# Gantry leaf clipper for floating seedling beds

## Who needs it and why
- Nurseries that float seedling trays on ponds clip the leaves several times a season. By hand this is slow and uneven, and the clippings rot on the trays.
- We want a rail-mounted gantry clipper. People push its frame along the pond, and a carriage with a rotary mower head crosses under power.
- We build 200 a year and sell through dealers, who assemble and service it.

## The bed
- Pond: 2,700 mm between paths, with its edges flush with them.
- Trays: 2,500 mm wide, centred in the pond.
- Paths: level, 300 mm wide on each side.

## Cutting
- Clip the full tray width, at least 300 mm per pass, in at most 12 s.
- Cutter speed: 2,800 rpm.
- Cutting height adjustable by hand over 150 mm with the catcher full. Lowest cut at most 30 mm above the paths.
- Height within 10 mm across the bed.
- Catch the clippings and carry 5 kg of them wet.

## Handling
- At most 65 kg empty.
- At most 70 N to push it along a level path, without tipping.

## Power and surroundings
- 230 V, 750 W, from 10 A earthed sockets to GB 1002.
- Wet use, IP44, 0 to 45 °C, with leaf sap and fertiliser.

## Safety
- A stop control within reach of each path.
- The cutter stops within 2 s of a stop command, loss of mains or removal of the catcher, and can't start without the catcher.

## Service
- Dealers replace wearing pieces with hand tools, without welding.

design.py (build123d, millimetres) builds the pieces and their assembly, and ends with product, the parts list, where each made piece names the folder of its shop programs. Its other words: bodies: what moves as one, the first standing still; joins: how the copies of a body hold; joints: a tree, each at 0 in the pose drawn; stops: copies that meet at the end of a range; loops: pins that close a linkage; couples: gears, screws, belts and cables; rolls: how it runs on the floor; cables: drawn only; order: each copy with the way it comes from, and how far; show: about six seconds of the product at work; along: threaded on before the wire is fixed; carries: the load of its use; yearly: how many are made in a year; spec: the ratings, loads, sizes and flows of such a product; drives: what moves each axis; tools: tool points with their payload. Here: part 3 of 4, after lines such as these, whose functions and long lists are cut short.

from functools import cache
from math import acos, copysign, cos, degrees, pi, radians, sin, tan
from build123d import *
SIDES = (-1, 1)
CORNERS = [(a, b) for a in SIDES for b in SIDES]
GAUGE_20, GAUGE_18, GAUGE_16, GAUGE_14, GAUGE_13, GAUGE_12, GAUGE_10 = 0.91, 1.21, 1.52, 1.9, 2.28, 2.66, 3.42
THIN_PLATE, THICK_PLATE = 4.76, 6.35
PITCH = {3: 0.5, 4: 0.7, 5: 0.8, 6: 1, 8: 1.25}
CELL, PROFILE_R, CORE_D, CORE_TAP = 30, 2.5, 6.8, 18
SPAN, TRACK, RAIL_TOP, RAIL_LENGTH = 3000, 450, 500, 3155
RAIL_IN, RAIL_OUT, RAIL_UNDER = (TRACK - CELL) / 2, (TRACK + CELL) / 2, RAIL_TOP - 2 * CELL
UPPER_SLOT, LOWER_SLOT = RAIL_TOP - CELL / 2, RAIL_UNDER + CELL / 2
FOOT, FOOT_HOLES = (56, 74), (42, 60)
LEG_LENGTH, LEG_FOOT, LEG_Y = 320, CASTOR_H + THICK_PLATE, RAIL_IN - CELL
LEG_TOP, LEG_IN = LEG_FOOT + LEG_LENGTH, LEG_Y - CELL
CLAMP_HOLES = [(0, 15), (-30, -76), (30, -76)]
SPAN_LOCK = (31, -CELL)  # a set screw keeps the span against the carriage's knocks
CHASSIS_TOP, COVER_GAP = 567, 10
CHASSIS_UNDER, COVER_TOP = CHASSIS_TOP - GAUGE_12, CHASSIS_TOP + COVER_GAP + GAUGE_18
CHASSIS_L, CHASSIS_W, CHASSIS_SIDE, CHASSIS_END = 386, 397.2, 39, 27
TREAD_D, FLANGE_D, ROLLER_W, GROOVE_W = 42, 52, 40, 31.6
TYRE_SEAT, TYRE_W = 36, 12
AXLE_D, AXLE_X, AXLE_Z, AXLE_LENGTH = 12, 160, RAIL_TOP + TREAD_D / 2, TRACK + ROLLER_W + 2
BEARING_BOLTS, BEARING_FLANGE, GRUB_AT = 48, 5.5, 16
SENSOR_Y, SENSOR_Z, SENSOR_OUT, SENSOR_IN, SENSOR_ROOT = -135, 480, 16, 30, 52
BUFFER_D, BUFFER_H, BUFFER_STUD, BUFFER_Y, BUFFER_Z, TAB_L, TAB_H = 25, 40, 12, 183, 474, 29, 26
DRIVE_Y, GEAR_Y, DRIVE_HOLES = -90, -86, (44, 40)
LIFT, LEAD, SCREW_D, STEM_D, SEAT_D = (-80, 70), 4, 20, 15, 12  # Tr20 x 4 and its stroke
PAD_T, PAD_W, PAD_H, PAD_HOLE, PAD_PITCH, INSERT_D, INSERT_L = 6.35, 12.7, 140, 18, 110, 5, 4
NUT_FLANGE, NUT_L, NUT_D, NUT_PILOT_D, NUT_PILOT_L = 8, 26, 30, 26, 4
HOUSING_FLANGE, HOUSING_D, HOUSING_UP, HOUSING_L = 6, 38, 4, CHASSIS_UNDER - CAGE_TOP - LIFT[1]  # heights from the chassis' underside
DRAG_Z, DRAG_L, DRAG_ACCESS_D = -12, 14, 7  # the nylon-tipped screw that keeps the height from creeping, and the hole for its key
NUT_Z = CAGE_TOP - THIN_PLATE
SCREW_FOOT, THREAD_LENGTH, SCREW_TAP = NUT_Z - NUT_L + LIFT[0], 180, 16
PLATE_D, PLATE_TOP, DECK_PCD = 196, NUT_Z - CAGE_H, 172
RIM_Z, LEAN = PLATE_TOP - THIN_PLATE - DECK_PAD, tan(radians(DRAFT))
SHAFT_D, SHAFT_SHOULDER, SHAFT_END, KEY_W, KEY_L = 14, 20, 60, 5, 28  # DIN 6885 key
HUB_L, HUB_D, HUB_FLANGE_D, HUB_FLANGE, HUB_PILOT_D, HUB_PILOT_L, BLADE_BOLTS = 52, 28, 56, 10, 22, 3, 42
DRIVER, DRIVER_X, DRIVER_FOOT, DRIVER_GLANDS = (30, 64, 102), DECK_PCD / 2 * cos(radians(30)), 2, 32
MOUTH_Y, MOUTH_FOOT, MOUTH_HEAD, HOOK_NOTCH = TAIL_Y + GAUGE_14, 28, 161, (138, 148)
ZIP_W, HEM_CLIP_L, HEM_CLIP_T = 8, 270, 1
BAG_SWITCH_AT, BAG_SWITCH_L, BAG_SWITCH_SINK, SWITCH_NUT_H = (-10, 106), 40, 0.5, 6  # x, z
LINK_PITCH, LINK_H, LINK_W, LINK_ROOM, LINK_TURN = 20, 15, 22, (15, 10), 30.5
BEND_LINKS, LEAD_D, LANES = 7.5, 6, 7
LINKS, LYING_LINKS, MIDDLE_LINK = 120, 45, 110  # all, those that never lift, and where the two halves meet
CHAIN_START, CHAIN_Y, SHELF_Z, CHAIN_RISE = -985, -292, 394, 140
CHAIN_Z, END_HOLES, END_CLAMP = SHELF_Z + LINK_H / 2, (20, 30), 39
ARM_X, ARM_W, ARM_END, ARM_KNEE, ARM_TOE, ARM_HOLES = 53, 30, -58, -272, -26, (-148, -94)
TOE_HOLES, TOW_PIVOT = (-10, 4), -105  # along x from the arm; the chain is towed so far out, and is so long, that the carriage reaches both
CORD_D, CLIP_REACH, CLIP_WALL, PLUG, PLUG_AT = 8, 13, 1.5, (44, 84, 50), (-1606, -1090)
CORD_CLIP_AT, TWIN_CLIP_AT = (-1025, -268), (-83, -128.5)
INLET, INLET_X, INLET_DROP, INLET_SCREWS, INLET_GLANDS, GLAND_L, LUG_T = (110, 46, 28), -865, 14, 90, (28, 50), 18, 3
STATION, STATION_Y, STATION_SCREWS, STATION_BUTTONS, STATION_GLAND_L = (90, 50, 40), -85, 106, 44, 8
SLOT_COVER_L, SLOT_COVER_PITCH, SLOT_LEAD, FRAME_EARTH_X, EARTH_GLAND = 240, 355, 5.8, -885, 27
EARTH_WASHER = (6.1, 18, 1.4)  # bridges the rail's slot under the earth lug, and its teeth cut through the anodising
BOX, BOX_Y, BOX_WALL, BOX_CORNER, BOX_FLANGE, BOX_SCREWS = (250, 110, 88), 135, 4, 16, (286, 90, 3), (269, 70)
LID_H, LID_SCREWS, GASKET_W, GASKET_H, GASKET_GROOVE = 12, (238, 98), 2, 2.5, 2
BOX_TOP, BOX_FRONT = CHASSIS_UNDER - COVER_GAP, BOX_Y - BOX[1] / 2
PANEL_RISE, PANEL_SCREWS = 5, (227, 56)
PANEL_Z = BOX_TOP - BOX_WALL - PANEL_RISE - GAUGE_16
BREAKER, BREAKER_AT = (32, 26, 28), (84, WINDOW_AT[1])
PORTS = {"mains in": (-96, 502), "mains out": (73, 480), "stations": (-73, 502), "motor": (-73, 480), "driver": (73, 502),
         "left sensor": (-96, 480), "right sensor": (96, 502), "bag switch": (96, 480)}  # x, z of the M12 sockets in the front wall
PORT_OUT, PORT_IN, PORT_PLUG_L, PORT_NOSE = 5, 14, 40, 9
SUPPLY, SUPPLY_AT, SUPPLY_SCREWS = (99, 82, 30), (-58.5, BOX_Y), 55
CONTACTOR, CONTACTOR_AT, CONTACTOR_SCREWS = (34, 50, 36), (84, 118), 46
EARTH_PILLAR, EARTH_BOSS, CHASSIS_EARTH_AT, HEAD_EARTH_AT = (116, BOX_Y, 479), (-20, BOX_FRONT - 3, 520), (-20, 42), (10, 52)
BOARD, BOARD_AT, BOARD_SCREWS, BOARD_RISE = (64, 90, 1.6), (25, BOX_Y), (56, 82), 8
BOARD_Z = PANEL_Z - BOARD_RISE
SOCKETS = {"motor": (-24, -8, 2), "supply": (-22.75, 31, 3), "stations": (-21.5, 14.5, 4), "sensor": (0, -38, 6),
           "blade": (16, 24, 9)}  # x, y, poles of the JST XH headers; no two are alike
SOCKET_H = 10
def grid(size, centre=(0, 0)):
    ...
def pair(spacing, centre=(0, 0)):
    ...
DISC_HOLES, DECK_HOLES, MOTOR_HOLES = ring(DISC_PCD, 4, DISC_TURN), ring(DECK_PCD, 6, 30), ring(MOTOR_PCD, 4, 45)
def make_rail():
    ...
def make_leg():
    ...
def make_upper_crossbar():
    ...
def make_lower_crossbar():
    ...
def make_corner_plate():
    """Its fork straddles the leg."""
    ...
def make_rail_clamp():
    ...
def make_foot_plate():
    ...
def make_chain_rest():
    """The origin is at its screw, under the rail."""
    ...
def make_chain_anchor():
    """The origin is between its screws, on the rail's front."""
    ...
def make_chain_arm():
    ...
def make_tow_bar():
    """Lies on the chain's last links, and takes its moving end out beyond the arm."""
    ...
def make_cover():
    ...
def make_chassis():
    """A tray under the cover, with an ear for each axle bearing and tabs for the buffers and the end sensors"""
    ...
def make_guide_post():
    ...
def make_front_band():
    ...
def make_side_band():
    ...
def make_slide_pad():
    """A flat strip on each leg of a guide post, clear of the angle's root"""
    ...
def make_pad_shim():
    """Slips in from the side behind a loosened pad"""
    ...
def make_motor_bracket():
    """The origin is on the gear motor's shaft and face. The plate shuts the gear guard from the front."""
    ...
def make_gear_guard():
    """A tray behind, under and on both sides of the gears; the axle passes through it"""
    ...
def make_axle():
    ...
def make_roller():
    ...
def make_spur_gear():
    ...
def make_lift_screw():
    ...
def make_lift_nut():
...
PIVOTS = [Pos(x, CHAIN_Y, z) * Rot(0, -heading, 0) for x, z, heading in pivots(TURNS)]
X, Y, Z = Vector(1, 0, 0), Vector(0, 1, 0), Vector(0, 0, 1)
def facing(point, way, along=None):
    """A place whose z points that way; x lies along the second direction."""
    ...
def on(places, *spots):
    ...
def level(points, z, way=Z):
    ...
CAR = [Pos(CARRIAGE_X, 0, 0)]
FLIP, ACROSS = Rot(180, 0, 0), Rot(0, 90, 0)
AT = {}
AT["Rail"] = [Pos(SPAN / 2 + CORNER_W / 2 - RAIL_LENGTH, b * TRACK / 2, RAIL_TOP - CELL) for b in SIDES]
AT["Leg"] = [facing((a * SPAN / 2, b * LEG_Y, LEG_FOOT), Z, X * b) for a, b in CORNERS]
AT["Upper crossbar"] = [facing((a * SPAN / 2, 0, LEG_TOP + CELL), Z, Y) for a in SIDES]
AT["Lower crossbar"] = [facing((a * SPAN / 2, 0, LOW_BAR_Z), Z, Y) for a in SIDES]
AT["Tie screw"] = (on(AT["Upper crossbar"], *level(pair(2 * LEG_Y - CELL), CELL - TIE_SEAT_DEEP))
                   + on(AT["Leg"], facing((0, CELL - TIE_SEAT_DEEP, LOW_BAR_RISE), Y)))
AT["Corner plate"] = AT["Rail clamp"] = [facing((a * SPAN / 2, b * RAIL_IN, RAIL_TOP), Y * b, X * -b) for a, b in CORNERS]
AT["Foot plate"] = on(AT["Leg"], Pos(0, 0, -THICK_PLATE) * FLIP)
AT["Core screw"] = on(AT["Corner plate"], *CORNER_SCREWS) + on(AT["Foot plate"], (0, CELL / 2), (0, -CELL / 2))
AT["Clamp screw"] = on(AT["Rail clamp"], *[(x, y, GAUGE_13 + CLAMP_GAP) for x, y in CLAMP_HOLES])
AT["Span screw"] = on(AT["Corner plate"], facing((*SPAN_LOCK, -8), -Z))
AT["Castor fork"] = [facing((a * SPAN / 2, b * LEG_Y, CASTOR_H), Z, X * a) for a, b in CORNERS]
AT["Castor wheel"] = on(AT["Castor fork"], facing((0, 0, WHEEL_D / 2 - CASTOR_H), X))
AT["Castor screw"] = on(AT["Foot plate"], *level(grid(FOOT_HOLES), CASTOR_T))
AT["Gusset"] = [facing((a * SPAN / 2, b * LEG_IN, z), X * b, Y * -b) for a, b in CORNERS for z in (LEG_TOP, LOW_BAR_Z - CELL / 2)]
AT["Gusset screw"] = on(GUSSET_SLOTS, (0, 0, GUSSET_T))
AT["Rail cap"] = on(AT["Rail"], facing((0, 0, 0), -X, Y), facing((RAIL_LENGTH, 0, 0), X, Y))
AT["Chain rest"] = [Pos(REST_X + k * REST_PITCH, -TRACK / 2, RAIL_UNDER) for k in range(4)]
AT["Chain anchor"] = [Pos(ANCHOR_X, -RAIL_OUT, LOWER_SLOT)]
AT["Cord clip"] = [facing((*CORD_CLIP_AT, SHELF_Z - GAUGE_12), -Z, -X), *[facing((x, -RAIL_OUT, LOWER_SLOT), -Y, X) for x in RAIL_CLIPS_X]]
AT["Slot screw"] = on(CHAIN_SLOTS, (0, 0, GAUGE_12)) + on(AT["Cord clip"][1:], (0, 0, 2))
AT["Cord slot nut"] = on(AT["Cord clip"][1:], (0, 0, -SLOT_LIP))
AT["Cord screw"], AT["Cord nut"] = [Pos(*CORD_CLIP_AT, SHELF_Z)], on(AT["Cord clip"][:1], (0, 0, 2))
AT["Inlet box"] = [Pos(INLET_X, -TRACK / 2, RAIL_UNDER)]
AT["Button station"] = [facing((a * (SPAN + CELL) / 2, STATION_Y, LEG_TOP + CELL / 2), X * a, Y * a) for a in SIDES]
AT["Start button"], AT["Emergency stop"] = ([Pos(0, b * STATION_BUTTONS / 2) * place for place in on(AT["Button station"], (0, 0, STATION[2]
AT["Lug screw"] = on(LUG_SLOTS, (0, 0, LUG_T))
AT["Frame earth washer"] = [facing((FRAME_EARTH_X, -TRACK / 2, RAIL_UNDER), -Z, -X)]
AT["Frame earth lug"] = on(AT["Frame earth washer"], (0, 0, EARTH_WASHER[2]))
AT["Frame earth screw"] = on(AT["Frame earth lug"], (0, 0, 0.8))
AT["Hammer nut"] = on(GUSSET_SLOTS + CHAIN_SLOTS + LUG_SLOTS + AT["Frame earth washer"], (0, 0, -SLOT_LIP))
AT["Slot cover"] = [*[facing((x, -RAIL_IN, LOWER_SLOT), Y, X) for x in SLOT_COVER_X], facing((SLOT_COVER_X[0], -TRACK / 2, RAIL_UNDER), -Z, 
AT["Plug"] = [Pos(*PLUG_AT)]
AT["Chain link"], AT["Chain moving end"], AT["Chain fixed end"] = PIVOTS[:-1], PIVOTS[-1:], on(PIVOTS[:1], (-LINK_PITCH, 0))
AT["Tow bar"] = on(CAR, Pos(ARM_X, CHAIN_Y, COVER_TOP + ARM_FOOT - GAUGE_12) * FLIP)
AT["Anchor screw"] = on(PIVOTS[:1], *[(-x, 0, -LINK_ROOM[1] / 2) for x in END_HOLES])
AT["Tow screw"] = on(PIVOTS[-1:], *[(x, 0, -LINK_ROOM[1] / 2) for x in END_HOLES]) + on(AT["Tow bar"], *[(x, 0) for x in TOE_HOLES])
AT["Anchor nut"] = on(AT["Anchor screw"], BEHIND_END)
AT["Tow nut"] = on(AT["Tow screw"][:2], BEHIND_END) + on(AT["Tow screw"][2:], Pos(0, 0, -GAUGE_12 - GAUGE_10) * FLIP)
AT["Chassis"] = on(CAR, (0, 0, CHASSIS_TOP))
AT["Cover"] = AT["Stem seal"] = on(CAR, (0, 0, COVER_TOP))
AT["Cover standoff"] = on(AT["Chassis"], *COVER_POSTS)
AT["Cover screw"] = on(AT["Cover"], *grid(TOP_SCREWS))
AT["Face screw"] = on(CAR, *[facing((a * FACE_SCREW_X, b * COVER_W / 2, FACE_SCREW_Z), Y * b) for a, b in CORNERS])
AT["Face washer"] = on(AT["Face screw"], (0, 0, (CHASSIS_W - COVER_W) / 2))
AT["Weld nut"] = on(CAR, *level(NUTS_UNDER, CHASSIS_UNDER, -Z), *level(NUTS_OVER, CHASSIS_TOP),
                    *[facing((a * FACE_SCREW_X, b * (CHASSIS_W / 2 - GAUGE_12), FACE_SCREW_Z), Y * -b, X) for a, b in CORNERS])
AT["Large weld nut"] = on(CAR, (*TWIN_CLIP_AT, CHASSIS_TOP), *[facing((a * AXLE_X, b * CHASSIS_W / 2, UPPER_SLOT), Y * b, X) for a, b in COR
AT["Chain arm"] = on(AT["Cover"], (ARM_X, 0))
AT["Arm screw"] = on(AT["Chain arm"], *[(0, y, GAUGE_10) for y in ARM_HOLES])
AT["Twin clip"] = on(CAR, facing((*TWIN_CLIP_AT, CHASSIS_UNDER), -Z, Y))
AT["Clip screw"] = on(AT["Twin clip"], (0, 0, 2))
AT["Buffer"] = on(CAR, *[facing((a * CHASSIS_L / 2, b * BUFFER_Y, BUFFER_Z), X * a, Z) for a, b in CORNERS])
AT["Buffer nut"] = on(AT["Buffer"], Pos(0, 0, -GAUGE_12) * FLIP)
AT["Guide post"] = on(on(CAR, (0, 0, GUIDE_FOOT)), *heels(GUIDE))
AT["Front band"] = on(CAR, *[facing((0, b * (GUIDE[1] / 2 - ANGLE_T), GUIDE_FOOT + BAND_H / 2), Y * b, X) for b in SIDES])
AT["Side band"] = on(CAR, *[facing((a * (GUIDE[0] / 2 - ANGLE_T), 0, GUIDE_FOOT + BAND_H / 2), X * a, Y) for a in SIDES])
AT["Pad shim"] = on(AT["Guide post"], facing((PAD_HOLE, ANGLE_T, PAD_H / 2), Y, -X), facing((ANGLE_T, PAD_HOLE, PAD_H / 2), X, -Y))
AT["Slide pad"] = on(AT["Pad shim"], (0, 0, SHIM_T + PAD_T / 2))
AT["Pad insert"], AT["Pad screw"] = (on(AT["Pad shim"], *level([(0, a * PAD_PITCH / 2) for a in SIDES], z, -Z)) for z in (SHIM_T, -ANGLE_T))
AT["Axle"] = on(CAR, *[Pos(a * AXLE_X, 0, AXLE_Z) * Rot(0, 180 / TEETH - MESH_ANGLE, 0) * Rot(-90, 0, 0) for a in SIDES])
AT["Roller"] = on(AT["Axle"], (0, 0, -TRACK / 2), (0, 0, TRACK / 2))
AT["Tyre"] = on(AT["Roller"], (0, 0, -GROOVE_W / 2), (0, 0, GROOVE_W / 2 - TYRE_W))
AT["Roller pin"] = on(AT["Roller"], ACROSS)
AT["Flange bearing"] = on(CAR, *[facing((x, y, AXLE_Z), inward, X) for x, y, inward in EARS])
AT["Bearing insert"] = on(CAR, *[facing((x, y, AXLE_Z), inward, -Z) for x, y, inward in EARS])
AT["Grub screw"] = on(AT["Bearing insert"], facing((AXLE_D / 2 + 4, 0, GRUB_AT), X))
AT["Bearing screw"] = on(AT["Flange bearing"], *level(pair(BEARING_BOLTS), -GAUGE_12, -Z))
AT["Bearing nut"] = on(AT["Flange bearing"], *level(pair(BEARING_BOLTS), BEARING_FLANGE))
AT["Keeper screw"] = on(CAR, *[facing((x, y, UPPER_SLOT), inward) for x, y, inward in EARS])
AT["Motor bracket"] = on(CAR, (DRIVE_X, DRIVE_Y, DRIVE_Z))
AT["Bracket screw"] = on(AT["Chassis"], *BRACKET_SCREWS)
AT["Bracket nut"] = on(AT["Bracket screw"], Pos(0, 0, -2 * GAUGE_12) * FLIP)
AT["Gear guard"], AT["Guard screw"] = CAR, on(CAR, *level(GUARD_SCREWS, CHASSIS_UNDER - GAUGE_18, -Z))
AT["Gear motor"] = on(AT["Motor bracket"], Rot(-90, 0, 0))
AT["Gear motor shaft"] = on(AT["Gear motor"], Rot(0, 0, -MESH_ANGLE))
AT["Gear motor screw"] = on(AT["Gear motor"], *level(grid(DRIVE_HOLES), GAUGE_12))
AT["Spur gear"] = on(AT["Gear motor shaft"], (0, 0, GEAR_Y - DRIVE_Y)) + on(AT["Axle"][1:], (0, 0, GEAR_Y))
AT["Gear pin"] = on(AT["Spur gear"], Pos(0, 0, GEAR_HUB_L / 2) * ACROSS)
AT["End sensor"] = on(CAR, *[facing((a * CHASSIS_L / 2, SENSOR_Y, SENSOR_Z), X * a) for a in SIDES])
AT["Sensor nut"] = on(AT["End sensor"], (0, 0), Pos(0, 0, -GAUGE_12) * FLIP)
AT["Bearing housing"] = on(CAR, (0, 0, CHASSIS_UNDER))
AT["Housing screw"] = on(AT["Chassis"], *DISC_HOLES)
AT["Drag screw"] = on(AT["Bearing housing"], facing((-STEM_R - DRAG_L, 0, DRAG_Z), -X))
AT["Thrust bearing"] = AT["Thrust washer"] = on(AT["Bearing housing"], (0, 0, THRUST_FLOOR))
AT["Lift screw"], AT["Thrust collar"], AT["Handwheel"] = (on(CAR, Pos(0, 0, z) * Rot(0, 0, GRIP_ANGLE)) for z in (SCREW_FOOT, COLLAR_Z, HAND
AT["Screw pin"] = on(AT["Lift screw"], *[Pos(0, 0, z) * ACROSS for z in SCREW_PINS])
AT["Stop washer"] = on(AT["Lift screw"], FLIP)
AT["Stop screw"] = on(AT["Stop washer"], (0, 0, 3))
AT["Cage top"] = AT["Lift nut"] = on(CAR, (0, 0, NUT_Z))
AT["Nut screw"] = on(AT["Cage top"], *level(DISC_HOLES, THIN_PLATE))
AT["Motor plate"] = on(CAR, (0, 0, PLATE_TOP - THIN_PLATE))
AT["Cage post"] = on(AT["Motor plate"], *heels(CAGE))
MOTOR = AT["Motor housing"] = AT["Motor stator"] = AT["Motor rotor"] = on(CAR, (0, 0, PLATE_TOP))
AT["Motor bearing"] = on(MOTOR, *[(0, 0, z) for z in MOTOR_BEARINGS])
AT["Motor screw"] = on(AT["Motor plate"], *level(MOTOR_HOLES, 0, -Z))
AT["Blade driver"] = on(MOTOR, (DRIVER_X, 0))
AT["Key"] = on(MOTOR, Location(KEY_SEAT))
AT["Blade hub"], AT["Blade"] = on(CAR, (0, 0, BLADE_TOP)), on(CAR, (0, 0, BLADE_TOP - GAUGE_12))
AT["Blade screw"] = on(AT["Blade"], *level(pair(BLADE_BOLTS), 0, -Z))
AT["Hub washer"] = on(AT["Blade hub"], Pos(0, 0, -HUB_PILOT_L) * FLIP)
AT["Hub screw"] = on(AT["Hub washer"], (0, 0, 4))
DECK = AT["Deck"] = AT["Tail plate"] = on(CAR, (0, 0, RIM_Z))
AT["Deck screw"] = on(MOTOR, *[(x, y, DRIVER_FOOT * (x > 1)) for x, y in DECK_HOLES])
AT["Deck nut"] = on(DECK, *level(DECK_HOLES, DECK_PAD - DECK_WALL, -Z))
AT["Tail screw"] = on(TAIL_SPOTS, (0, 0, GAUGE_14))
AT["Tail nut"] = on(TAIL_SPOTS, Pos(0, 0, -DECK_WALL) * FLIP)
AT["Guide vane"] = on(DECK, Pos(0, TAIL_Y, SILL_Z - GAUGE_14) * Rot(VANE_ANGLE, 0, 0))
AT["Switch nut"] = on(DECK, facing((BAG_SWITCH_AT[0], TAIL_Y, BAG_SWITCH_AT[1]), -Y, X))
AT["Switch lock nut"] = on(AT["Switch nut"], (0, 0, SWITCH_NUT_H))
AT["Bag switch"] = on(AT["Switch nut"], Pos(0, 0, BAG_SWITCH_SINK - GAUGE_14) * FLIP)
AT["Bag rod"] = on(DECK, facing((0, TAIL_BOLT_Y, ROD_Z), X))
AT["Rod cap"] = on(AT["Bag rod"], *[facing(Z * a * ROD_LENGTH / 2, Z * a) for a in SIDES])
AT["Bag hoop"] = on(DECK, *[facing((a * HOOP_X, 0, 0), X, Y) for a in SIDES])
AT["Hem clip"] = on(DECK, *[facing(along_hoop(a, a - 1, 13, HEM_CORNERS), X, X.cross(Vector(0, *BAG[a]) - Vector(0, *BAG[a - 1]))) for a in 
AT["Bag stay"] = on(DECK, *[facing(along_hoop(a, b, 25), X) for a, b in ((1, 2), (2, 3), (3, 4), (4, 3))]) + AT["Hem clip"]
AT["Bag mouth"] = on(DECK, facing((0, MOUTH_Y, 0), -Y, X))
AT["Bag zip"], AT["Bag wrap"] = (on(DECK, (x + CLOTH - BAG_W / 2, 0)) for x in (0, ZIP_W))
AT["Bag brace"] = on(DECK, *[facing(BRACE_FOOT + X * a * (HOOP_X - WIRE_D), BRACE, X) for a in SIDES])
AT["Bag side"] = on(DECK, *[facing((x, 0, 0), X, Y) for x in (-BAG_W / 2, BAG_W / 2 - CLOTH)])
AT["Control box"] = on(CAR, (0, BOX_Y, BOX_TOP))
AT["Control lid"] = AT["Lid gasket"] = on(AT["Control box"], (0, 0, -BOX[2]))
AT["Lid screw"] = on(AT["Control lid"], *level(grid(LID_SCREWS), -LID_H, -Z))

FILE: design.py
AT["Box standoff"] = on(CAR, *level(grid(BOX_SCREWS, (0, BOX_Y)), CHASSIS_UNDER, -Z))
AT["Box screw"] = on(AT["Box standoff"], (0, 0, COVER_GAP + BOX_FLANGE[2]))
PORT_PLACES = on(CAR, *[facing((x, BOX_FRONT, z), -Y, X) for x, z in PORTS.values()])
AT["Mains inlet"], AT["Mains socket"], AT["Signal socket"] = PORT_PLACES[:1], PORT_PLACES[1:2], PORT_PLACES[2:]
AT["Mains coupler"], AT["Mains lead plug"], AT["Signal lead plug"] = (on(AT[port], (0, 0, PORT_OUT)) for port in ("Mains inlet", "Mains socket", "Signal socket"))
AT["Socket nut"] = on(PORT_PLACES, Pos(0, 0, -BOX_WALL) * FLIP)
AT["Breaker"], AT["Breaker nut"] = (on(CAR, (*BREAKER_AT, z)) for z in (BOX_TOP - BOX_WALL, BOX_TOP))
AT["Mounting plate"] = on(CAR, (0, 0, PANEL_Z))
AT["Plate screw"] = on(CAR, *level(grid(PANEL_SCREWS, (0, BOX_Y)), PANEL_Z, -Z))
AT["Power supply"], AT["Contactor"] = (on(CAR, facing((*spot, PANEL_Z), -Z, along)) for spot, along in ((SUPPLY_AT, X), (CONTACTOR_AT, Y)))
AT["Supply screw"] = on(AT["Power supply"], *level(pair(SUPPLY_SCREWS), -GAUGE_16, -Z))
AT["Contactor screw"] = on(AT["Contactor"], *level(pair(CONTACTOR_SCREWS), -GAUGE_16, -Z))
AT["Contactor nut"] = on(AT["Contactor"], *level(pair(CONTACTOR_SCREWS), 2))
AT["Earth lug"] = on(CAR, *[facing(Vector(stud) + out * 0.8 * k, out, -way) for stud, out, ways in (
    (EARTH_PILLAR, -Z, (Y, -X, -Y)), (EARTH_BOSS, -Y, (-Z, Z)), ((*CHASSIS_EARTH_AT, CHASSIS_UNDER), -Z, [Y]), ((*HEAD_EARTH_AT, NUT_Z), -Z, [-X]))
    for k, way in enumerate(ways)])
AT["Pillar screw"], AT["Box earth screw"], AT["Earth nut"] = (on(AT["Earth lug"][a:b], (0, 0, 0.8)) for a, b in ((2, 3), (4, 5), (5, 7)))
AT["Earth screw"] = on(AT["Chassis"], CHASSIS_EARTH_AT) + on(AT["Cage top"], (*HEAD_EARTH_AT, THIN_PLATE))
AT["Reversing board"] = on(CAR, *level([BOARD_AT], BOARD_Z, -Z))
AT["Board post"] = on(AT["Reversing board"], *level(grid(BOARD_SCREWS), -BOARD_RISE))
AT["Post screw"] = on(AT["Board post"], Pos(0, 0, -GAUGE_16) * FLIP)
AT["Board screw"] = on(AT["Reversing board"], *level(grid(BOARD_SCREWS), BOARD[2]))
BOARD_PLUGS = {f"{name.capitalize()} plug": socket for name, socket in SOCKETS.items()}
AT.update({name: on(AT["Reversing board"], (x, y, BOARD[2])) for name, (x, y, _) in BOARD_PLUGS.items()})


def placed(name, piece=None):
    piece = piece or make_fastener(FASTENERS[name])
    return [place * piece for place in AT[name]]


if __name__ == "__main__":
    assembly = Compound(children=[
        *placed("Rail", make_rail()),  # Rail
        *placed("Leg", make_leg()),  # Leg
        *placed("Upper crossbar", make_upper_crossbar()),  # Upper crossbar
        *placed("Lower crossbar", make_lower_crossbar()),  # Lower crossbar
        *placed("Corner plate", make_corner_plate()),  # Corner plate
        *placed("Rail clamp", make_rail_clamp()),  # Rail clamp
        *placed("Foot plate", make_foot_plate()),  # Foot plate
        *placed("Chain rest", make_chain_rest()),  # Chain rest
        *placed("Chain anchor", make_chain_anchor()),  # Chain anchor
        *placed("Chain arm", make_chain_arm()),  # Chain arm
        *placed("Tow bar", make_tow_bar()),  # Tow bar
        *placed("Cover", make_cover()),  # Cover
        *placed("Chassis", make_chassis()),  # Chassis
        *placed("Guide post", make_guide_post()),  # Guide post
        *placed("Front band", make_front_band()),  # Front band
        *placed("Side band", make_side_band()),  # Side band
        *placed("Slide pad", make_slide_pad()),  # Slide pad
        *placed("Pad shim", make_pad_shim()),  # Pad shim
        *placed("Motor bracket", make_motor_bracket()),  # Motor bracket
        *placed("Gear guard", make_gear_guard()),  # Gear guard
        *placed("Axle", make_axle()),  # Axle
        *placed("Roller", make_roller()),  # Roller
        *placed("Spur gear", make_spur_gear()),  # Spur gear
        *placed("Lift screw", make_lift_screw()),  # Lift screw
        *placed("Lift nut", make_lift_nut()),  # Lift nut
        *placed("Bearing housing", make_bearing_housing()),  # Bearing housing
        *placed("Thrust collar", make_thrust_collar()),  # Thrust collar
        *placed("Cage post", make_cage_post()),  # Cage post
        *placed("Cage top", make_cage_top()),  # Cage top
        *placed("Motor plate", make_motor_plate()),  # Motor plate
        *placed("Deck", make_deck()),  # Deck
        *placed("Blade hub", make_blade_hub()),  # Blade hub
        *placed("Blade", make_blade()),  # Blade
        *placed("Tail plate", make_tail_plate()),  # Tail plate
        *placed("Guide vane", make_guide_vane()),  # Guide vane
        *placed("Bag rod", make_bag_rod()),  # Bag rod
        *placed("Bag hoop", make_bag_hoop()),  # Bag hoop
        *placed("Bag stay", make_bag_stay()),  # Bag stay
        *placed("Bag brace", make_bag_brace()),  # Bag brace
        *placed("Bag mouth", make_bag_mouth()),  # Bag mouth
        *placed("Bag wrap", make_bag_wrap()),  # Bag wrap
        *placed("Bag side", make_bag_side()),  # Bag side
        *placed("Mounting plate", make_mounting_plate()),  # Mounting plate
        *placed("Reversing board", make_reversing_board()),  # Reversing board
        *placed("Gusset", make_gusset()),  # Gusset
        *placed("Castor fork", make_castor_fork()),  # Castor fork
        *placed("Castor wheel", make_castor_wheel()),  # Castor wheel
        *placed("Hammer nut", make_hammer_nut()),  # Hammer nut
        *placed("Cord slot nut", make_hammer_nut()),  # Cord slot nut
        *placed("Rail cap", make_rail_cap()),  # Rail cap
        *placed("Slot cover", make_slot_cover()),  # Slot cover
        *placed("Buffer", make_buffer()),  # Buffer
        *placed("Rod cap", make_rod_cap()),  # Rod cap
        *placed("Bag zip", bag_band(ZIP_W)),  # Bag zip
        *placed("Hem clip", make_hem_clip()),  # Hem clip
        *placed("Stem seal", make_stem_seal()),  # Stem seal
        *placed("Cord clip", make_cord_clip(CORD_D)),  # Cord clip
        *placed("Twin clip", make_cord_clip(LEAD_D, LANES)),  # Twin clip
        *placed("Plug", make_plug()),  # Plug
        *placed("Flange bearing", make_flange_bearing()),  # Flange bearing
        *placed("Bearing insert", make_bearing_insert()),  # Bearing insert
        *placed("Gear motor", make_gear_motor()),  # Gear motor
        *placed("Gear motor shaft", make_gear_motor_shaft()),  # Gear motor shaft
        *placed("Thrust bearing", make_thrust_bearing()),  # Thrust bearing
        *placed("Thrust washer", make_thrust_washer()),  # Thrust washer
        *placed("Handwheel", make_handwheel()),  # Handwheel
        *placed("Motor housing", make_motor_housing()),  # Motor housing
        *placed("Motor stator", make_motor_stator()),  # Motor stator
        *placed("Motor rotor", make_motor_rotor()),  # Motor rotor
        *placed("Key", make_key()),  # Key
        *placed("Blade driver", make_blade_driver()),  # Blade driver
        *placed("End sensor", make_end_sensor()),  # End sensor
        *placed("Bag switch", make_bag_switch()),  # Bag switch
        *placed("Inlet box", make_inlet_box()),  # Inlet box
        *placed("Control box", make_control_box()),  # Control box
        *placed("Control lid", make_control_lid()),  # Control lid
        *placed("Lid gasket", make_lid_gasket()),  # Lid gasket
        *placed("Mains inlet", make_mains_inlet()),  # Mains inlet
        *placed("Mains socket", make_port_socket()),  # Mains socket
        *placed("Signal socket", make_port_socket()),  # Signal socket
        *placed("Mains coupler", make_mains_coupler()),  # Mains coupler
        *placed("Mains lead plug", make_port_plug()),  # Mains lead plug
        *placed("Signal lead plug", make_port_plug()),  # Signal lead plug
        *placed("Power supply", make_power_supply()),  # Power supply
        *placed("Contactor", make_contactor()),  # Contactor
        *placed("Earth lug", make_earth_lug(4)),  # Earth lug
        *placed("Frame earth lug", make_earth_lug(6)),  # Frame earth lug
        *placed("Breaker", make_breaker()),  # Breaker
        *placed("Button station", make_button_station()),  # Button station
        *placed("Start button", make_start_button()),  # Start button
        *placed("Emergency stop", make_emergency_stop()),  # Emergency stop
        *placed("Chain link", chain_link(True, True)),  # Chain link
        *placed("Chain fixed end", chain_link(False, True, -1)),  # Chain fixed end
        *placed("Chain moving end", chain_link(True, False, 1)),  # Chain moving end
        *placed("Motor bearing", make_washer(17, 40, 12)),  # Motor bearing
        *placed("Tyre", make_washer(TYRE_SEAT + 0.04, TREAD_D, TYRE_W)),  # Tyre
        *placed("Weld nut", make_weld_nut(5)),  # Weld nut
        *placed("Large weld nut", make_weld_nut(6)),  # Large weld nut
        *placed("Deck nut", make_weld_nut(6)),  # Deck nut
        *placed("Tail nut", make_weld_nut(5)),  # Tail nut
        *placed("Switch nut", make_thin_nut(12, 17, SWITCH_NUT_H)),  # Switch nut
        *placed("Pad insert", make_insert()),  # Pad insert
        *placed("Drag screw", make_drag_screw()),  # Drag screw
        *placed("Roller pin", make_spring_pin(32)),  # Roller pin
        *placed("Gear pin", make_spring_pin(24)),  # Gear pin
        *placed("Screw pin", make_spring_pin(24)),  # Screw pin
        *placed("Face washer", make_washer(5.3, 10, 1)),  # Face washer
        *placed("Stop washer", make_washer(9, 28, 3)),  # Stop washer
        *placed("Hub washer", make_washer(6.4, 20, 4)),  # Hub washer
        *placed("Frame earth washer", make_washer(*EARTH_WASHER)),  # Frame earth washer
        *placed("Cover standoff", make_standoff(COVER_GAP)),  # Cover standoff
        *placed("Box standoff", make_standoff(COVER_GAP)),  # Box standoff
        *placed("Board post", make_thin_nut(3, 5.5, BOARD_RISE)),  # Board post
        *placed("Sensor nut", make_thin_nut(12, 16, 3)),  # Sensor nut
        *placed("Switch lock nut", make_thin_nut(12, 16, 3)),  # Switch lock nut
        *placed("Breaker nut", make_thin_nut(12, 16, 3)),  # Breaker nut
        *placed("Socket nut", make_thin_nut(16, 19, 3)),  # Socket nut
        *placed("Motor plug", make_board_plug("motor")),  # Motor plug
        *placed("Supply plug", make_board_plug("supply")),  # Supply plug
        *placed("Stations plug", make_board_plug("stations")),  # Stations plug
        *placed("Sensor plug", make_board_plug("sensor")),  # Sensor plug
        *placed("Blade plug", make_board_plug("blade")),  # Blade plug
        *placed("Tie screw"),  # Tie screw
        *placed("Core screw"),  # Core screw
        *placed("Clamp screw"),  # Clamp screw
        *placed("Span screw"),  # Span screw
        *placed("Castor screw"),  # Castor screw
        *placed("Gusset screw"),  # Gusset screw
        *placed("Slot screw"),  # Slot screw
        *placed("Lug screw"),  # Lug screw
        *placed("Cord screw"),  # Cord screw
        *placed("Cord nut"),  # Cord nut
        *placed("Buffer nut"),  # Buffer nut
        *placed("Clip screw"),  # Clip screw
        *placed("Anchor screw"),  # Anchor screw
        *placed("Tow screw"),  # Tow screw
        *placed("Arm screw"),  # Arm screw
        *placed("Anchor nut"),  # Anchor nut
        *placed("Tow nut"),  # Tow nut
        *placed("Frame earth screw"),  # Frame earth screw
        *placed("Face screw"),  # Face screw
        *placed("Guard screw"),  # Guard screw
        *placed("Bracket nut"),  # Bracket nut
        *placed("Cover screw"),  # Cover screw
        *placed("Bearing screw"),  # Bearing screw
        *placed("Bearing nut"),  # Bearing nut
        *placed("Grub screw"),  # Grub screw
        *placed("Keeper screw"),  # Keeper screw
        *placed("Bracket screw"),  # Bracket screw
        *placed("Gear motor screw"),  # Gear motor screw
        *placed("Pad screw"),  # Pad screw
        *placed("Housing screw"),  # Housing screw
        *placed("Nut screw"),  # Nut screw
        *placed("Stop screw"),  # Stop screw
        *placed("Motor screw"),  # Motor screw
        *placed("Deck screw"),  # Deck screw
        *placed("Blade screw"),  # Blade screw
        *placed("Hub screw"),  # Hub screw
        *placed("Tail screw"),  # Tail screw
        *placed("Box screw"),  # Box screw
        *placed("Lid screw"),  # Lid screw
        *placed("Plate screw"),  # Plate screw
        *placed("Pillar screw"),  # Pillar screw
        *placed("Box earth screw"),  # Box earth screw
        *placed("Board screw"),  # Board screw
        *placed("Supply screw"),  # Supply screw
        *placed("Post screw"),  # Post screw
        *placed("Contactor screw"),  # Contactor screw
        *placed("Contactor nut"),  # Contactor nut
        *placed("Earth screw"),  # Earth screw
        *placed("Earth nut"),  # Earth nut
    ])


# ---------------------------------------------------------------- Pieces, bodies and joins

def copies(*names):
    """All copies of these pieces; a name with a number stands for itself."""
    return [copy for name in names for copy in ([f"{name}-{k + 1}" for k in range(len(AT[name]))] if name in AT else [name])]


def made(material, finish, *names):
    return {name: {"folder": name.lower().replace(" ", "_"), "material": material, "finish": finish} for name in names}


def thread(d, start, way, length, pitch=None, male=False):
    return {"male": male, "d": d, "pitch": pitch or PITCH[d], "from": [*Vector(*start)], "to": [*(Vector(*start) + way * length)]}


def bought(name, material, finish, grams, *threads):
    return {"bought": name, "material": material, "finish": finish, "grams": grams, **({"threads": list(threads)} if threads else {})}


WHITE, DARK, RED, ZINC, BLACK = "#e9e6da paint", "#26262e paint", "#d20a1e paint", "zinc steel", "black plastic"
CHAIN = "drag chain 10 x 15, R38, 20 mm pitch, with end brackets and cable clamps"
CASTOR = "fixed castor with side brake, polyurethane 75 x 32, plate 74 x 56, 75 kg"
FLANGE_UNIT = "oval flange bearing unit KFL001, 12 mm bore, sealed"
THRUST = "single-direction thrust ball bearing 51102, greased"
GEAR_MOTOR = "worm gear motor 24 V 30 W, 110 rpm, 2.2 N m, with suppression capacitors"
BLADE_MOTOR = "brushless motor 310 V 550 W, 2800 rpm, 1.9 N m, with Hall sensors, shaft seal and thermal cut-out"
MAINS_PORT = "S-coded, 2 poles and earth, 630 V 12 A"
PORT_KINDS = (("Mains", MAINS_PORT), ("Signal", "coded, 4 poles, 24 V 4 A"))
ENCLOSURE = "die-cast enclosure 250 x 110 x 100, IP66"
STATION_UNIT = "two-button station IP66 with glands: emergency stop, 40 mm head, twist release, 1 NC, and start button, 1 NO, 24 V 4 A"
PIECES = {
    **made("aluminium 6063-T6", "anodised aluminium", "Rail", "Leg", "Upper crossbar", "Lower crossbar"),
    **made("mild steel S235", WHITE, "Corner plate", "Foot plate", "Guide post"),
    **made("steel DC01", WHITE, "Rail clamp", "Chain rest", "Chain anchor", "Cover", "Chassis", "Front band", "Side band"),
    **made("structural steel S355", WHITE, "Chain arm"),
    **made("mild steel S235", ZINC, "Cage post", "Cage top", "Motor plate", "Bag hoop", "Bag stay", "Bag brace"),
    **made("steel DC01", ZINC, "Mounting plate", "Bag mouth"),
    **made("steel DC01", DARK, "Tow bar", "Motor bracket", "Gear guard", "Tail plate", "Guide vane"),
    **made("mild steel S235", DARK, "Bag rod"),
    **made("steel C45", ZINC, "Spur gear"),
    **made("steel C45", "blackened steel", "Lift screw"),
    **made("stainless steel 304", "stainless steel", "Pad shim"),
    **made("stainless steel 420", "stainless steel", "Blade"),
    **made("stainless steel 303", "stainless steel", "Axle", "Thrust collar", "Blade hub"),
    **made("phosphor bronze", "bronze", "Lift nut", "Bearing housing"),
    **made("acetal (POM)", "white plastic", "Slide pad"),
    **made("PA6", "white plastic", "Roller"),
    **made("steel DC01", RED, "Deck"),
    **made("fabric", "#1c1c1f fabric", "Bag wrap", "Bag side"),
    **made("FR4", "green plastic", "Reversing board"),

    **{name: {"bought": designation, "finish": ZINC} for name, designation in FASTENERS.items()},
    **{name: bought(f"square weld nut DIN 928 M{d}", "mild steel", paint, d / 2.5, thread(d, (0, 0), Z, WELD_NUT[d][1]))
       for name, d, paint in (("Weld nut", 5, WHITE), ("Large weld nut", 6, WHITE), ("Tail nut", 5, RED), ("Deck nut", 6, RED))},
    "Switch nut": bought("thin hexagon nut M12 x 1, plain steel, for welding", "mild steel", DARK, 6, thread(12, (0, 0), Z, SWITCH_NUT_H, 1)),
    "Pad insert": {"bought": f"INSERT M4x{INSERT_L}"},
    "Drag screw": bought(f"nylon-tipped socket set screw M5 x {DRAG_L - 2} with thread lock", "steel", ZINC, 1.4, thread(5, (0, 0), -Z, DRAG_L - 2, male=True)),
    "Tyre": bought("polyurethane friction band 80 Shore A, 42 x 36 x 12", "polyurethane rubber", "white rubber", 5),
    "Gusset": bought("die-cast corner bracket 40 x 40 x 28 for profile 30", "aluminium", "aluminium", 32),
    **{name: bought("hammer nut for profile 30, slot 8, M6, steel", "mild steel", ZINC, 3.2, thread(6, (0, 0, 1.6), -Z, 5.8))
       for name in ("Hammer nut", "Cord slot nut")},
    "Castor fork": bought(CASTOR, ZINC, ZINC, 210),
    "Castor wheel": bought(CASTOR, "polyurethane", "#141c3c plastic", 130),
    "Buffer": bought(f"solid rubber buffer 25 x 40, 55 Shore A, with bonded stud M6 x {BUFFER_STUD}", "rubber", "black rubber", 33, thread(6, (0, 0), -Z, BUFFER_STUD, male=True)),
    "Rail cap": bought("end cap for profile 30 x 60", "PA6", "#d5d6d2 plastic", 6),
    "Slot cover": {**bought(f"cover strip for slot 8, cut to {SLOT_COVER_L}", "PP", "#d5d6d2 plastic", 3), "flexible": True},
    "Stem seal": bought("V-ring seal VA-14, for shafts of 13.5 to 15.5", "rubber NBR", "black rubber", 1),
    "Bag zip": bought("open-end nylon zip No. 5, 1000 long", "fabric", "#1c1c1f fabric", 20),
    "Hem clip": {**bought(f"sew-on clip strip for 5 mm wire, cut to {HEM_CLIP_L}", "PP", BLACK, 3), "flexible": True},
    "Rod cap": bought("capped push-on spring clip for a 5/16 inch rod", "spring steel", ZINC, 2),
    "Cord clip": bought("rubber-lined steel cord clip for 8 mm cable, M6", "steel", ZINC, 7),
    "Twin clip": bought("rubber-lined steel twin clip for two 6 mm cables, M6", "steel", ZINC, 9),
    "Plug": bought("splashproof mains plug IP44, 230 V 10 A, earthed, GB 1002, with built-in 30 mA residual-current trip", "PC V0", "white plastic", 150),
    **{name: bought(CHAIN, "PA6", BLACK, 3) for name in ("Chain link", "Chain fixed end", "Chain moving end")},
    "Flange bearing": bought(FLANGE_UNIT, "zinc alloy", "zinc alloy", 50),
    "Bearing insert": bought(FLANGE_UNIT, "bearing steel 100Cr6", "ground steel", 30, thread(4, (AXLE_D / 2, 0, GRUB_AT), X, 4)),
    **{name: bought(THRUST, "bearing steel 100Cr6", "ground steel", grams) for name, grams in (("Thrust bearing", 15), ("Thrust washer", 9))},
    "Gear motor": bought(GEAR_MOTOR, "steel", "black paint", 1400, *[thread(5, p, -Z, 12) for p in grid(DRIVE_HOLES)]),
    "Gear motor shaft": bought(GEAR_MOTOR, "steel", "steel", 140),
    "Handwheel": bought("three-spoke handwheel 134 mm with grip, bore 12, steel hub", "PA6-GF30", BLACK, 190),
    "Motor housing": bought(BLADE_MOTOR, "aluminium", "#77706a paint", 520, *[thread(6, p, Z, 13) for p in MOTOR_HOLES]),
    "Motor stator": bought(BLADE_MOTOR, "electrical steel and copper", "copper", 1500),
    "Motor rotor": bought(BLADE_MOTOR, "steel", "steel", 880, thread(6, (0, 0, -SHAFT_END), Z, 16)),
    "Motor bearing": bought(BLADE_MOTOR, "bearing steel 100Cr6", "ground steel", 65),
    "Blade driver": bought("brushless motor driver 230 V 750 W, IP54, with 24 V run input, ready output, power-off brake relay and resistor", "aluminium", "aluminium", 320),
    "Key": bought("parallel key DIN 6885 A 5 x 5 x 28", "steel C45", "steel", 5),
    "Roller pin": bought("slotted spring pin ISO 8752 4 x 32, heavy duty", "spring steel", "blackened steel", 2),
    **{name: bought("slotted spring pin ISO 8752 4 x 24, heavy duty", "spring steel", "blackened steel", 1.5) for name in ("Gear pin", "Screw pin")},
    "Face washer": {"bought": "ISO7089 M5", "finish": ZINC},
    "Stop washer": bought("extra large washer ISO 7094 for M8", "steel", ZINC, 13),
    "Hub washer": bought("hardened shaft-end washer 6.4 x 20 x 4", "steel", ZINC, 9),
    "Frame earth washer": bought("serrated contact washer NF E 25-511 L for M6, 6.1 x 18 x 1.4", "steel", ZINC, 2.5),
    **{name: bought(f"male-female hexagon standoff M5 x {COVER_GAP} + {STUD_L}, 8 across flats, steel, with thread lock", "steel", ZINC, 4,
                    thread(5, (0, 0), -Z, STUD_L, male=True), thread(5, (0, 0, COVER_GAP), -Z, 7)) for name in ("Cover standoff", "Box standoff")},
    "Board post": bought("hexagon standoff M3 x 8, 5.5 across flats, brass", "brass", "brass", 1.3, thread(3, (0, 0), Z, BOARD_RISE)),
    **{name: bought("panel nut M12 x 1", "brass", "nickel", 3, thread(12, (0, 0), Z, 3, 1)) for name in ("Sensor nut", "Switch lock nut", "Breaker nut")},
    "Socket nut": bought("panel nut M16 x 1.5", "brass", "nickel", 3, thread(16, (0, 0), Z, 3, 1.5)),
    **{f"{name} socket": bought(f"M12 panel socket with seal, IP67, {kind}", "brass", "nickel", 18, thread(16, (0, 0), -Z, 10, 1.5, True)) for name, kind in PORT_KINDS},
    **{f"{name} lead plug": bought(f"M12 cable plug, IP67, {kind}", "PA6 V0", BLACK, 15) for name, kind in PORT_KINDS},
    "Mains inlet": bought(f"M12 male panel connector with seal, IP67, {MAINS_PORT}", "brass", "nickel", 18, thread(16, (0, 0), -Z, 10, 1.5, True)),
    "Mains coupler": bought(f"M12 female cable plug, IP67, {MAINS_PORT}", "PA6 V0", BLACK, 15),
    "Control box": bought(f"{ENCLOSURE}: flanged base with membrane vent, supplied drilled", "aluminium A380", DARK, 1000,
                          *[thread(4, (*p, -BOX[2]), Z, 12) for p in grid(LID_SCREWS)],
                          *[thread(4, (*p, -BOX_WALL - PANEL_RISE), Z, 7.5) for p in grid(PANEL_SCREWS)],
                          *[thread(4, Vector(p) - Vector(0, BOX_Y, BOX_TOP), way, deep) for p, way, deep in ((EARTH_PILLAR, Z, 12), (EARTH_BOSS, Y, 5.5))]),
    "Control lid": bought(f"{ENCLOSURE}: lid with gasket", "aluminium A380", DARK, 350),
    "Lid gasket": bought(f"{ENCLOSURE}: lid with gasket", "rubber EPDM", "black rubber", 4),
    "Inlet box": bought("inlet box IP66 with glands, earth terminal and two-pole residual-current breaker 250 V 10 A, 30 mA", "PC V0", "#c9cbc8 plastic", 170),
    **{name: bought(STATION_UNIT, "PC V0", f"{colour} plastic", grams)
       for name, colour, grams in (("Button station", "yellow", 110), ("Emergency stop", "red", 25), ("Start button", "green", 12))},
    "Bag switch": bought("inductive proximity switch M12, flush, 4 mm, IP67, 24 V PNP normally open, 200 mA", "brass", "nickel", 22, thread(12, (0, 0), -Z, BAG_SWITCH_L - 5, 1, True)),
    "End sensor": bought("photoelectric switch M12, diffuse, adjustable to 400 mm, 24 V NPN", "PBT", "#3d6a9c plastic", 15, thread(12, (0, 0, SENSOR_OUT), -Z, 41, 1, True)),
    "Power supply": bought("enclosed power supply 230 V to 24 V 50 W, 2.2 A, 99 x 82 x 30", "aluminium", "aluminium", 230, *[thread(3, p, Z, 5) for p in pair(SUPPLY_SCREWS)]),
    "Contactor": bought("power relay, two poles, 250 V 25 A, coil 24 V 1.9 W, flange mount", "PBT-GF30 V0", BLACK, 90),
    **{name: bought(f"toothed earth ring terminal M{d}, crimped, 2.5 mm2", "copper", "tin", d / 2) for name, d in (("Earth lug", 4), ("Frame earth lug", 6))},
    "Breaker": bought("toggle circuit breaker, two poles, 250 V 10 A, sealed", "PBT-GF30 V0", BLACK, 45, thread(12, (0, 0), Z, 11, 1, True)),
    **{name: bought(f"JST XH header with keyed plug, {n} poles, 3 A", "PA6", "white plastic", 0.3 * n) for name, (_, _, n) in BOARD_PLUGS.items()},
}
THREADS = {
    "Leg": [*[thread(8, (0, a * CELL / 2), Z, CORE_TAP) for a in SIDES], thread(8, (0, -CELL / 2, LEG_LENGTH), -Z, CORE_TAP)],
    "Upper crossbar": [thread(8, (a * (RAIL_IN - THICK_PLATE), 0, b * CELL / 2), X * -a, CORE_TAP) for a, b in CORNERS],
    "Lower crossbar": [thread(8, (a * LEG_IN, 0), X * -a, CORE_TAP) for a in SIDES],
    "Corner plate": [thread(6, p, -Z, THICK_PLATE) for p in (*CLAMP_HOLES, SPAN_LOCK)],
    "Foot plate": [thread(6, p, -Z, THICK_PLATE) for p in grid(FOOT_HOLES)],
    "Bearing housing": [thread(5, (-HOUSING_D / 2, 0, DRAG_Z), X, (HOUSING_D - STEM_D) / 2), *[thread(5, p, -Z, HOUSING_FLANGE) for p in DISC_HOLES]],
    "Lift screw": [thread(8, (0, 0), Z, SCREW_TAP)],
    "Lift nut": [thread(5, p, -Z, NUT_FLANGE) for p in DISC_HOLES],
    "Blade hub": [thread(6, p, Z, HUB_FLANGE) for p in pair(BLADE_BOLTS)],
}


def link_body(k):
    """The body of the chain's k-th link."""
    return "frame" if k <= LYING_LINKS else "carriage" if k > LINKS else f"chain link {k}"


def axle_body(k):
    pairs = [f"{name}-{n}" for name in ("Roller", "Roller pin", "Bearing insert", "Grub screw") for n in (2 * k - 1, 2 * k)]
    return [f"Axle-{k}", *pairs, *copies("Tyre")[4 * k - 4:4 * k]]


BOX_EARTH = copies(*copies("Earth lug")[:5], "Pillar screw", "Box earth screw")
CHASSIS_EARTH, HEAD_EARTH = ([f"Earth screw-{k}", f"Earth lug-{k + 5}", f"Earth nut-{k}"] for k in (1, 2))
BODIES = {
    # The frame takes all that no other body lists: also the loose plug, and the end frames, which slide to another span when unclamped
    "frame": copies("Rail"),
    **{f"wheel {k}": [f"Castor wheel-{k}"] for k in (1, 2, 3, 4)},
    "carriage": copies(
        "Chassis", "Cover", "Cover standoff", "Cover screw", "Chain arm", "Arm screw", "Tow bar", "Tow nut", "Chain moving end", "Tow screw",
        "Face screw", "Face washer", "Weld nut", "Large weld nut", "Bracket nut", "Gear guard", "Guard screw", "Drag screw", "Twin clip", "Clip screw",
        "Guide post", "Front band", "Side band", "Slide pad", "Pad shim", "Pad insert", "Pad screw", "Flange bearing", "Bearing screw", "Bearing nut",
        "Keeper screw", "Motor bracket", "Bracket screw", "Gear motor", "Gear motor screw", "End sensor", "Sensor nut", "Buffer", "Buffer nut",
        "Bearing housing", "Housing screw", "Thrust bearing", "Control box", "Control lid", "Lid gasket", "Lid screw", "Box standoff", "Box screw",
        "Mains inlet", "Mains socket", "Signal socket", "Socket nut", "Mains coupler", "Mains lead plug", "Signal lead plug", "Breaker", "Breaker nut", "Mounting plate",
        "Plate screw", "Power supply", "Supply screw", "Contactor", "Contactor screw", "Contactor nut", *BOX_EARTH, *CHASSIS_EARTH,
        "Reversing board", "Board post", "Post screw", "Board screw", *BOARD_PLUGS),
    "idle axle": axle_body(1),
    "drive axle": [*axle_body(2), "Spur gear-2", "Gear pin-2"],
    "motor shaft": ["Gear motor shaft-1", "Spur gear-1", "Gear pin-1"],
    "screw": copies("Lift screw", "Thrust washer", "Thrust collar", "Handwheel", "Screw pin", "Stop washer", "Stop screw", "Stem seal"),
    "head": copies(
        "Motor plate", "Cage post", "Cage top", "Lift nut", "Nut screw", "Motor housing", "Motor stator", "Motor bearing", "Motor screw",
        "Blade driver", "Deck", "Deck screw", "Deck nut", "Tail plate", "Tail screw", "Tail nut", "Guide vane", "Bag rod", "Rod cap",
        "Bag switch", "Switch nut", "Switch lock nut", *HEAD_EARTH),
    "bag": copies("Bag hoop", "Bag stay", "Bag brace", "Bag mouth", "Bag wrap", "Bag side", "Bag zip", "Hem clip"),
    "cutter": copies("Motor rotor", "Key", "Blade hub", "Blade", "Blade screw", "Hub washer", "Hub screw"),
    **{link_body(k): [f"Chain link-{k}"] for k in range(LYING_LINKS + 1, LINKS + 1)},
}


def joined(how, these, those):
    return [[a, b, how] for a in copies(*these) for b in copies(*those)]


JOINS = [
    # MIG welds; the nuts are projection welded
    *joined("weld", ["Guide post"], ["Chassis"]),
    *[[f"Front band-{k}", f"Guide post-{n}", "weld"] for k in (1, 2) for n in (k, k + 2)],
    *[[f"Side band-{k}", f"Guide post-{n}", "weld"] for k in (1, 2) for n in (k, 5 - k)],
    *joined("weld", ["Cage post"], ["Motor plate", "Cage top"]),
    *joined("weld", ["Guide vane", "Bag rod", "Switch nut"], ["Tail plate"]),
    *joined("weld", ["Bag stay", "Bag mouth"], ["Bag hoop"]),
    *[[f"Bag brace-{k}", f"Bag hoop-{k}", "weld"] for k in (1, 2)],
    *joined("weld", ["Weld nut", "Large weld nut"], ["Chassis"]),
    *joined("weld", ["Deck nut", "Tail nut"], ["Deck"]),
    *[[f"Pad insert-{k + 1}", f"Slide pad-{k // 2 + 1}", "press"] for k in range(16)],
    *[[f"Rail cap-{k + 1}", f"Rail-{k // 2 + 1}", "press"] for k in range(4)],
    *joined("snap", ["Slot cover"], ["Rail-1"]),
    *[[f"Tyre-{k + 1}", f"Roller-{k // 2 + 1}", "glue"] for k in range(8)],
    *[[f"Chain link-{k}", f"Chain link-{k + 1}", "snap"] for k in range(1, LYING_LINKS)],
    *joined("sew", ["Bag wrap"], ["Bag side-2", "Bag zip", "Hem clip"]),
    *joined("sew", ["Bag zip"], ["Bag side-1"]),
    *[[f"Hem clip-{k}", f"Bag stay-{k + 4}", "snap"] for k in (1, 2)],
    *joined("rests", ["Thrust bearing"], ["Bearing housing"]),  # loose in its seat, so that it centres itself
    *joined("clamp", ["Rod cap"], ["Bag rod"]),
    *[[f"Roller pin-{k + 1}", other, "press"] for k in range(4) for other in (f"Roller-{k + 1}", f"Axle-{k // 2 + 1}")],
    *joined("press", ["Gear pin-1"], ["Spur gear-1", "Gear motor shaft"]),
    *joined("press", ["Gear pin-2"], ["Spur gear-2", "Axle-2"]),
    *joined("press", ["Screw pin-1"], ["Thrust collar", "Lift screw"]),
    *joined("press", ["Screw pin-2"], ["Handwheel", "Lift screw"]),
    *joined("solder", BOARD_PLUGS, ["Reversing board"]),  # only the header is soldered, and the plug pulls out of it
]


def joint(name, kind, carrier, moves, place, axis, **more):
    return {"name": name, "type": kind, "on": carrier, "moves": moves, "at": [*place.position], "axis": [*axis], **more}


def chain_hinge(k):
    """The pivot after the k-th link. One half of the chain hangs on the frame, the other on the carriage."""
    carrier, moves, axis = (k, k + 1, -Y) if k < MIDDLE_LINK else (k + 1, k, Y)
    return joint(f"chain {k}", "hinge", link_body(carrier), link_body(moves), PIVOTS[k], axis, range=[-TURNS[k], LINK_TURN - TURNS[k]], limp=True)


CHAIN_HINGES = [*range(LYING_LINKS, MIDDLE_LINK), *range(LINKS, MIDDLE_LINK, -1)]


# ---------------------------------------------------------------- Cables

def laid(body, radius, *corners, origin=CAR[0]):
    """Points and directions along straight runs, with round bends at the corners."""
    corners = [origin.position + Vector(*corner) for corner in corners]
    ways = [(b - a).normalized() for a, b in zip(corners, corners[1:])]
    found = [(corners[0], ways[0])]
    for corner, before, after in zip(corners[1:], ways, ways[1:]):
        reach = radius * tan(radians(before.get_angle(after)) / 2)
        found += [(corner - before * reach, before), (corner + after * reach, after)]
    found.append((corners[-1], ways[-1]))
    return [[body, [*point], [*way]] for k, (point, way) in enumerate(found) if k == 0 or (point - found[k - 1][0]).length > 0.5]


def draped(*points):
    """A cord that lies or hangs freely on the frame; the first and last points only steer its ends."""
    return [["frame", [*b], [*(Vector(c) - Vector(a)).normalized()]] for a, b, c in zip(points, points[1:], points[2:])]


def cable(d, colour, *stretches):
    return {"d": d, "finish": f"{colour} rubber", "through": [point for stretch in stretches for point in stretch]}


def wire(colour, *corners, d=2.2, body="carriage"):
    return cable(d, colour, laid(body, 3.3 * d, *corners))


def up_to(socket, z, pins=0):
    """The last two corners of a lead that rises into a plug on the board, so many pins from its middle."""
    x, y, _ = SOCKETS[socket]
    return [(BOARD_AT[0] + x + 2.5 * pins, BOARD_AT[1] - y, height) for height in (z, BOARD_Z - BOARD[2] - SOCKET_H)]


def plugged(port, y):
    """The first two corners of a lead that leaves its plug on the control box."""
    x, z = PORTS[port]
    return [(x, BOX_FRONT - PORT_OUT - PORT_PLUG_L, z), (x, y, z)]


def behind(port, y, aside=0, up=0):
    """The first two corners of a lead that leaves the back of a socket, inside the box."""
    x, z = PORTS[port]
    return [(x + aside, depth, z + up) for depth in (BOX_FRONT + PORT_IN, y)]


def under(terminal, z):
    """The first two corners of a wire that drops from a terminal."""
    return [terminal, (*terminal[:2], z)]


def slack_loop(d, port, y, *corners):
    """From the control box to the head; the loop unfolds as the head goes down."""
    x = PORTS[port][0]
    return cable(d, "black", laid("carriage", LEAD_R, *plugged(port, y), (x, y, 450)), laid("head", LEAD_R, (x, y + 58, corners[0][2]), *corners))


def from_station(end, gland):
    x, y = end * (SPAN + CELL + STATION[2]) / 2, STATION_Y + gland * STATION_BUTTONS / 2
    return [(x, y, LEG_TOP + (CELL - STATION[1]) / 2 - STATION_GLAND_L), (x, y, UNDER_BAR), (end * (1451 - 11 * gland), y, UNDER_BAR)]


def chain_cable(side, port, *corners):
    """From the frame through one lane of the chain, and by the twin clip to the control box."""
    lane, top = CHAIN_Y + side * LANES / 2, CHAIN_Z + CHAIN_RISE
    turn, clip = ARM_X + TOW_PIVOT - 68 + side * LANES / 2, TWIN_CLIP_AT[0] - CLIP_REACH + (side - 1) * LANES / 2
    return cable(
        LEAD_D, "black",
        laid("frame", LEAD_R, *corners, (corners[-1][0], lane, CHAIN_Z), (CHAIN_START - LINK_PITCH / 2, lane, CHAIN_Z), origin=Pos()),
        [[link_body(k + 1), [*(place * Pos(LINK_PITCH / 2, lane - CHAIN_Y)).position], [*place.x_axis.direction]] for k, place in enumerate(PIVOTS)],
        laid("carriage", LEAD_R, (ARM_X + TOW_PIVOT - END_CLAMP, lane, top), (turn, lane, top), (turn, -240, 515), (clip, -185, 515),
             *[(clip, TWIN_CLIP_AT[1] + a * 22, CHASSIS_UNDER - LEAD_D / 2 - CLIP_WALL) for a in SIDES], *plugged(port, 10)[::-1]))


LEAD_R, UNDER_BAR = 20, 388
CORD_GLAND, LEAD_GLAND = ((INLET_X - INLET[0] / 2 - GLAND_L, y - TRACK / 2, RAIL_UNDER + INLET[2] / 2 - INLET_DROP) for y in INLET_GLANDS)
CORD_Y, CORD_Z = CORD_CLIP_AT[1] - CLIP_REACH, SHELF_Z - GAUGE_12 - CORD_D / 2 - CLIP_WALL
RUN_Y, RUN_Z = -RAIL_OUT - CORD_D / 2 - CLIP_WALL, LOWER_SLOT - CLIP_REACH
ALONG_RAIL = [(x, RUN_Y - out, RUN_Z) for x, out in ((-1150, 0), (-1425, 0), (-1447, 2.7), (-1550, 2.7), (-1561, 0), (-1606, 0))]  # bows out past the rail clamp
CORD_DROP = (-1606, RUN_Y, 300)
HANGING = [(-1606, -252, 190), (-1606, -285, 95), (-1605, -345, 36), (-1603, -430, 12)]  # over the path, outside the wheels
ON_FLOOR = [(-1600, -530), (-1596, -640), (-1602, -750), (-1610, -850), (-1606, -950)]
IN_SLOT = [[*from_station(a, -1), (a * 1462, -192, LOWER_SLOT), (a * 1390, -RAIL_IN - SLOT_LEAD, LOWER_SLOT)] for a in SIDES]
SENSOR_BACK, DRIVER_TOP = CHASSIS_L / 2 - SENSOR_IN, PLATE_TOP + DRIVER[2] + 4
SWITCH_BACK = (BAG_SWITCH_AT[0], MOUTH_Y - BAG_SWITCH_SINK - BAG_SWITCH_L, RIM_Z + BAG_SWITCH_AT[1])
LIVE, NEUTRAL, EARTH, MINUS, PLUS = ((SUPPLY_AT[0] + SUPPLY[0] / 2 - 6.5, BOX_Y + 33 - 9 * k, PANEL_Z - SUPPLY[2] / 2) for k in range(5))
BREAKER_UNDER, CONTACTOR_UNDER = BOX_TOP - BOX_WALL - BREAKER[2], PANEL_Z - CONTACTOR[2]
FROM_MAINS, TO_SUPPLY, TO_DRIVER, TO_HEAD, TO_CHASSIS, CHASSIS_LUG, HEAD_LUG = ((*(place.position - CAR[0].position),) for place in on(AT["Earth lug"], (-18, 0, 2.6)))
POLES = (("brown", LIVE, -1), ("blue", NEUTRAL, 1))
CABLES = [
    # Mains cord: inlet box, clip under the chain anchor, clips along the front rail, path, plug
    cable(CORD_D, "black",
          laid("frame", 26, CORD_GLAND, (-968, *CORD_GLAND[1:]), (-968, -232, CORD_Z), (-968, CORD_Y, CORD_Z), (-1080, CORD_Y, CORD_Z),
               *ALONG_RAIL, CORD_DROP, origin=Pos()),
          draped(CORD_DROP, *HANGING, *[(*p, CORD_D / 2 + 4) for p in ON_FLOOR],
                 *[place.position for place in on(AT["Plug"], *[(0, y, PLUG[2] / 2) for y in (PLUG[1] / 2 + 6, -200)])])),
    cable(3, "green", laid("frame", 10, (INLET_X + EARTH_GLAND, -RAIL_IN - 3, RAIL_UNDER - 7), (INLET_X + EARTH_GLAND, -TRACK / 2, RAIL_UNDER - 7),
                           (FRAME_EARTH_X + 20, -TRACK / 2, RAIL_UNDER - EARTH_WASHER[2] - 2.6), origin=Pos())),
    # In the chain: mains from the inlet box, and the stop loop and start line from the left station; a third cable joins the stations
    chain_cable(-1, "mains in", LEAD_GLAND, (-1064, *LEAD_GLAND[1:])),
    chain_cable(1, "stations", *from_station(-1, 1), (-1440, -TRACK / 2, RAIL_UNDER - 7),
                *[(x, -TRACK / 2, RAIL_UNDER + SLOT_LEAD) for x in (-1375, -1115)], (-1050, -TRACK / 2, RAIL_UNDER - 10)),
    cable(LEAD_D, "black", laid("frame", LEAD_R, *IN_SLOT[0], *IN_SLOT[1][::-1], origin=Pos())),
    # To the head: the driver's mains, its run and ready lines, and the bag switch; from the driver to the motor
    slack_loop(LEAD_D, "mains out", 12, (DRIVER_X, 108, 376), (DRIVER_X, 108, 318), *under((DRIVER_X, DRIVER_GLANDS / 2, DRIVER_TOP), 318)[::-1]),
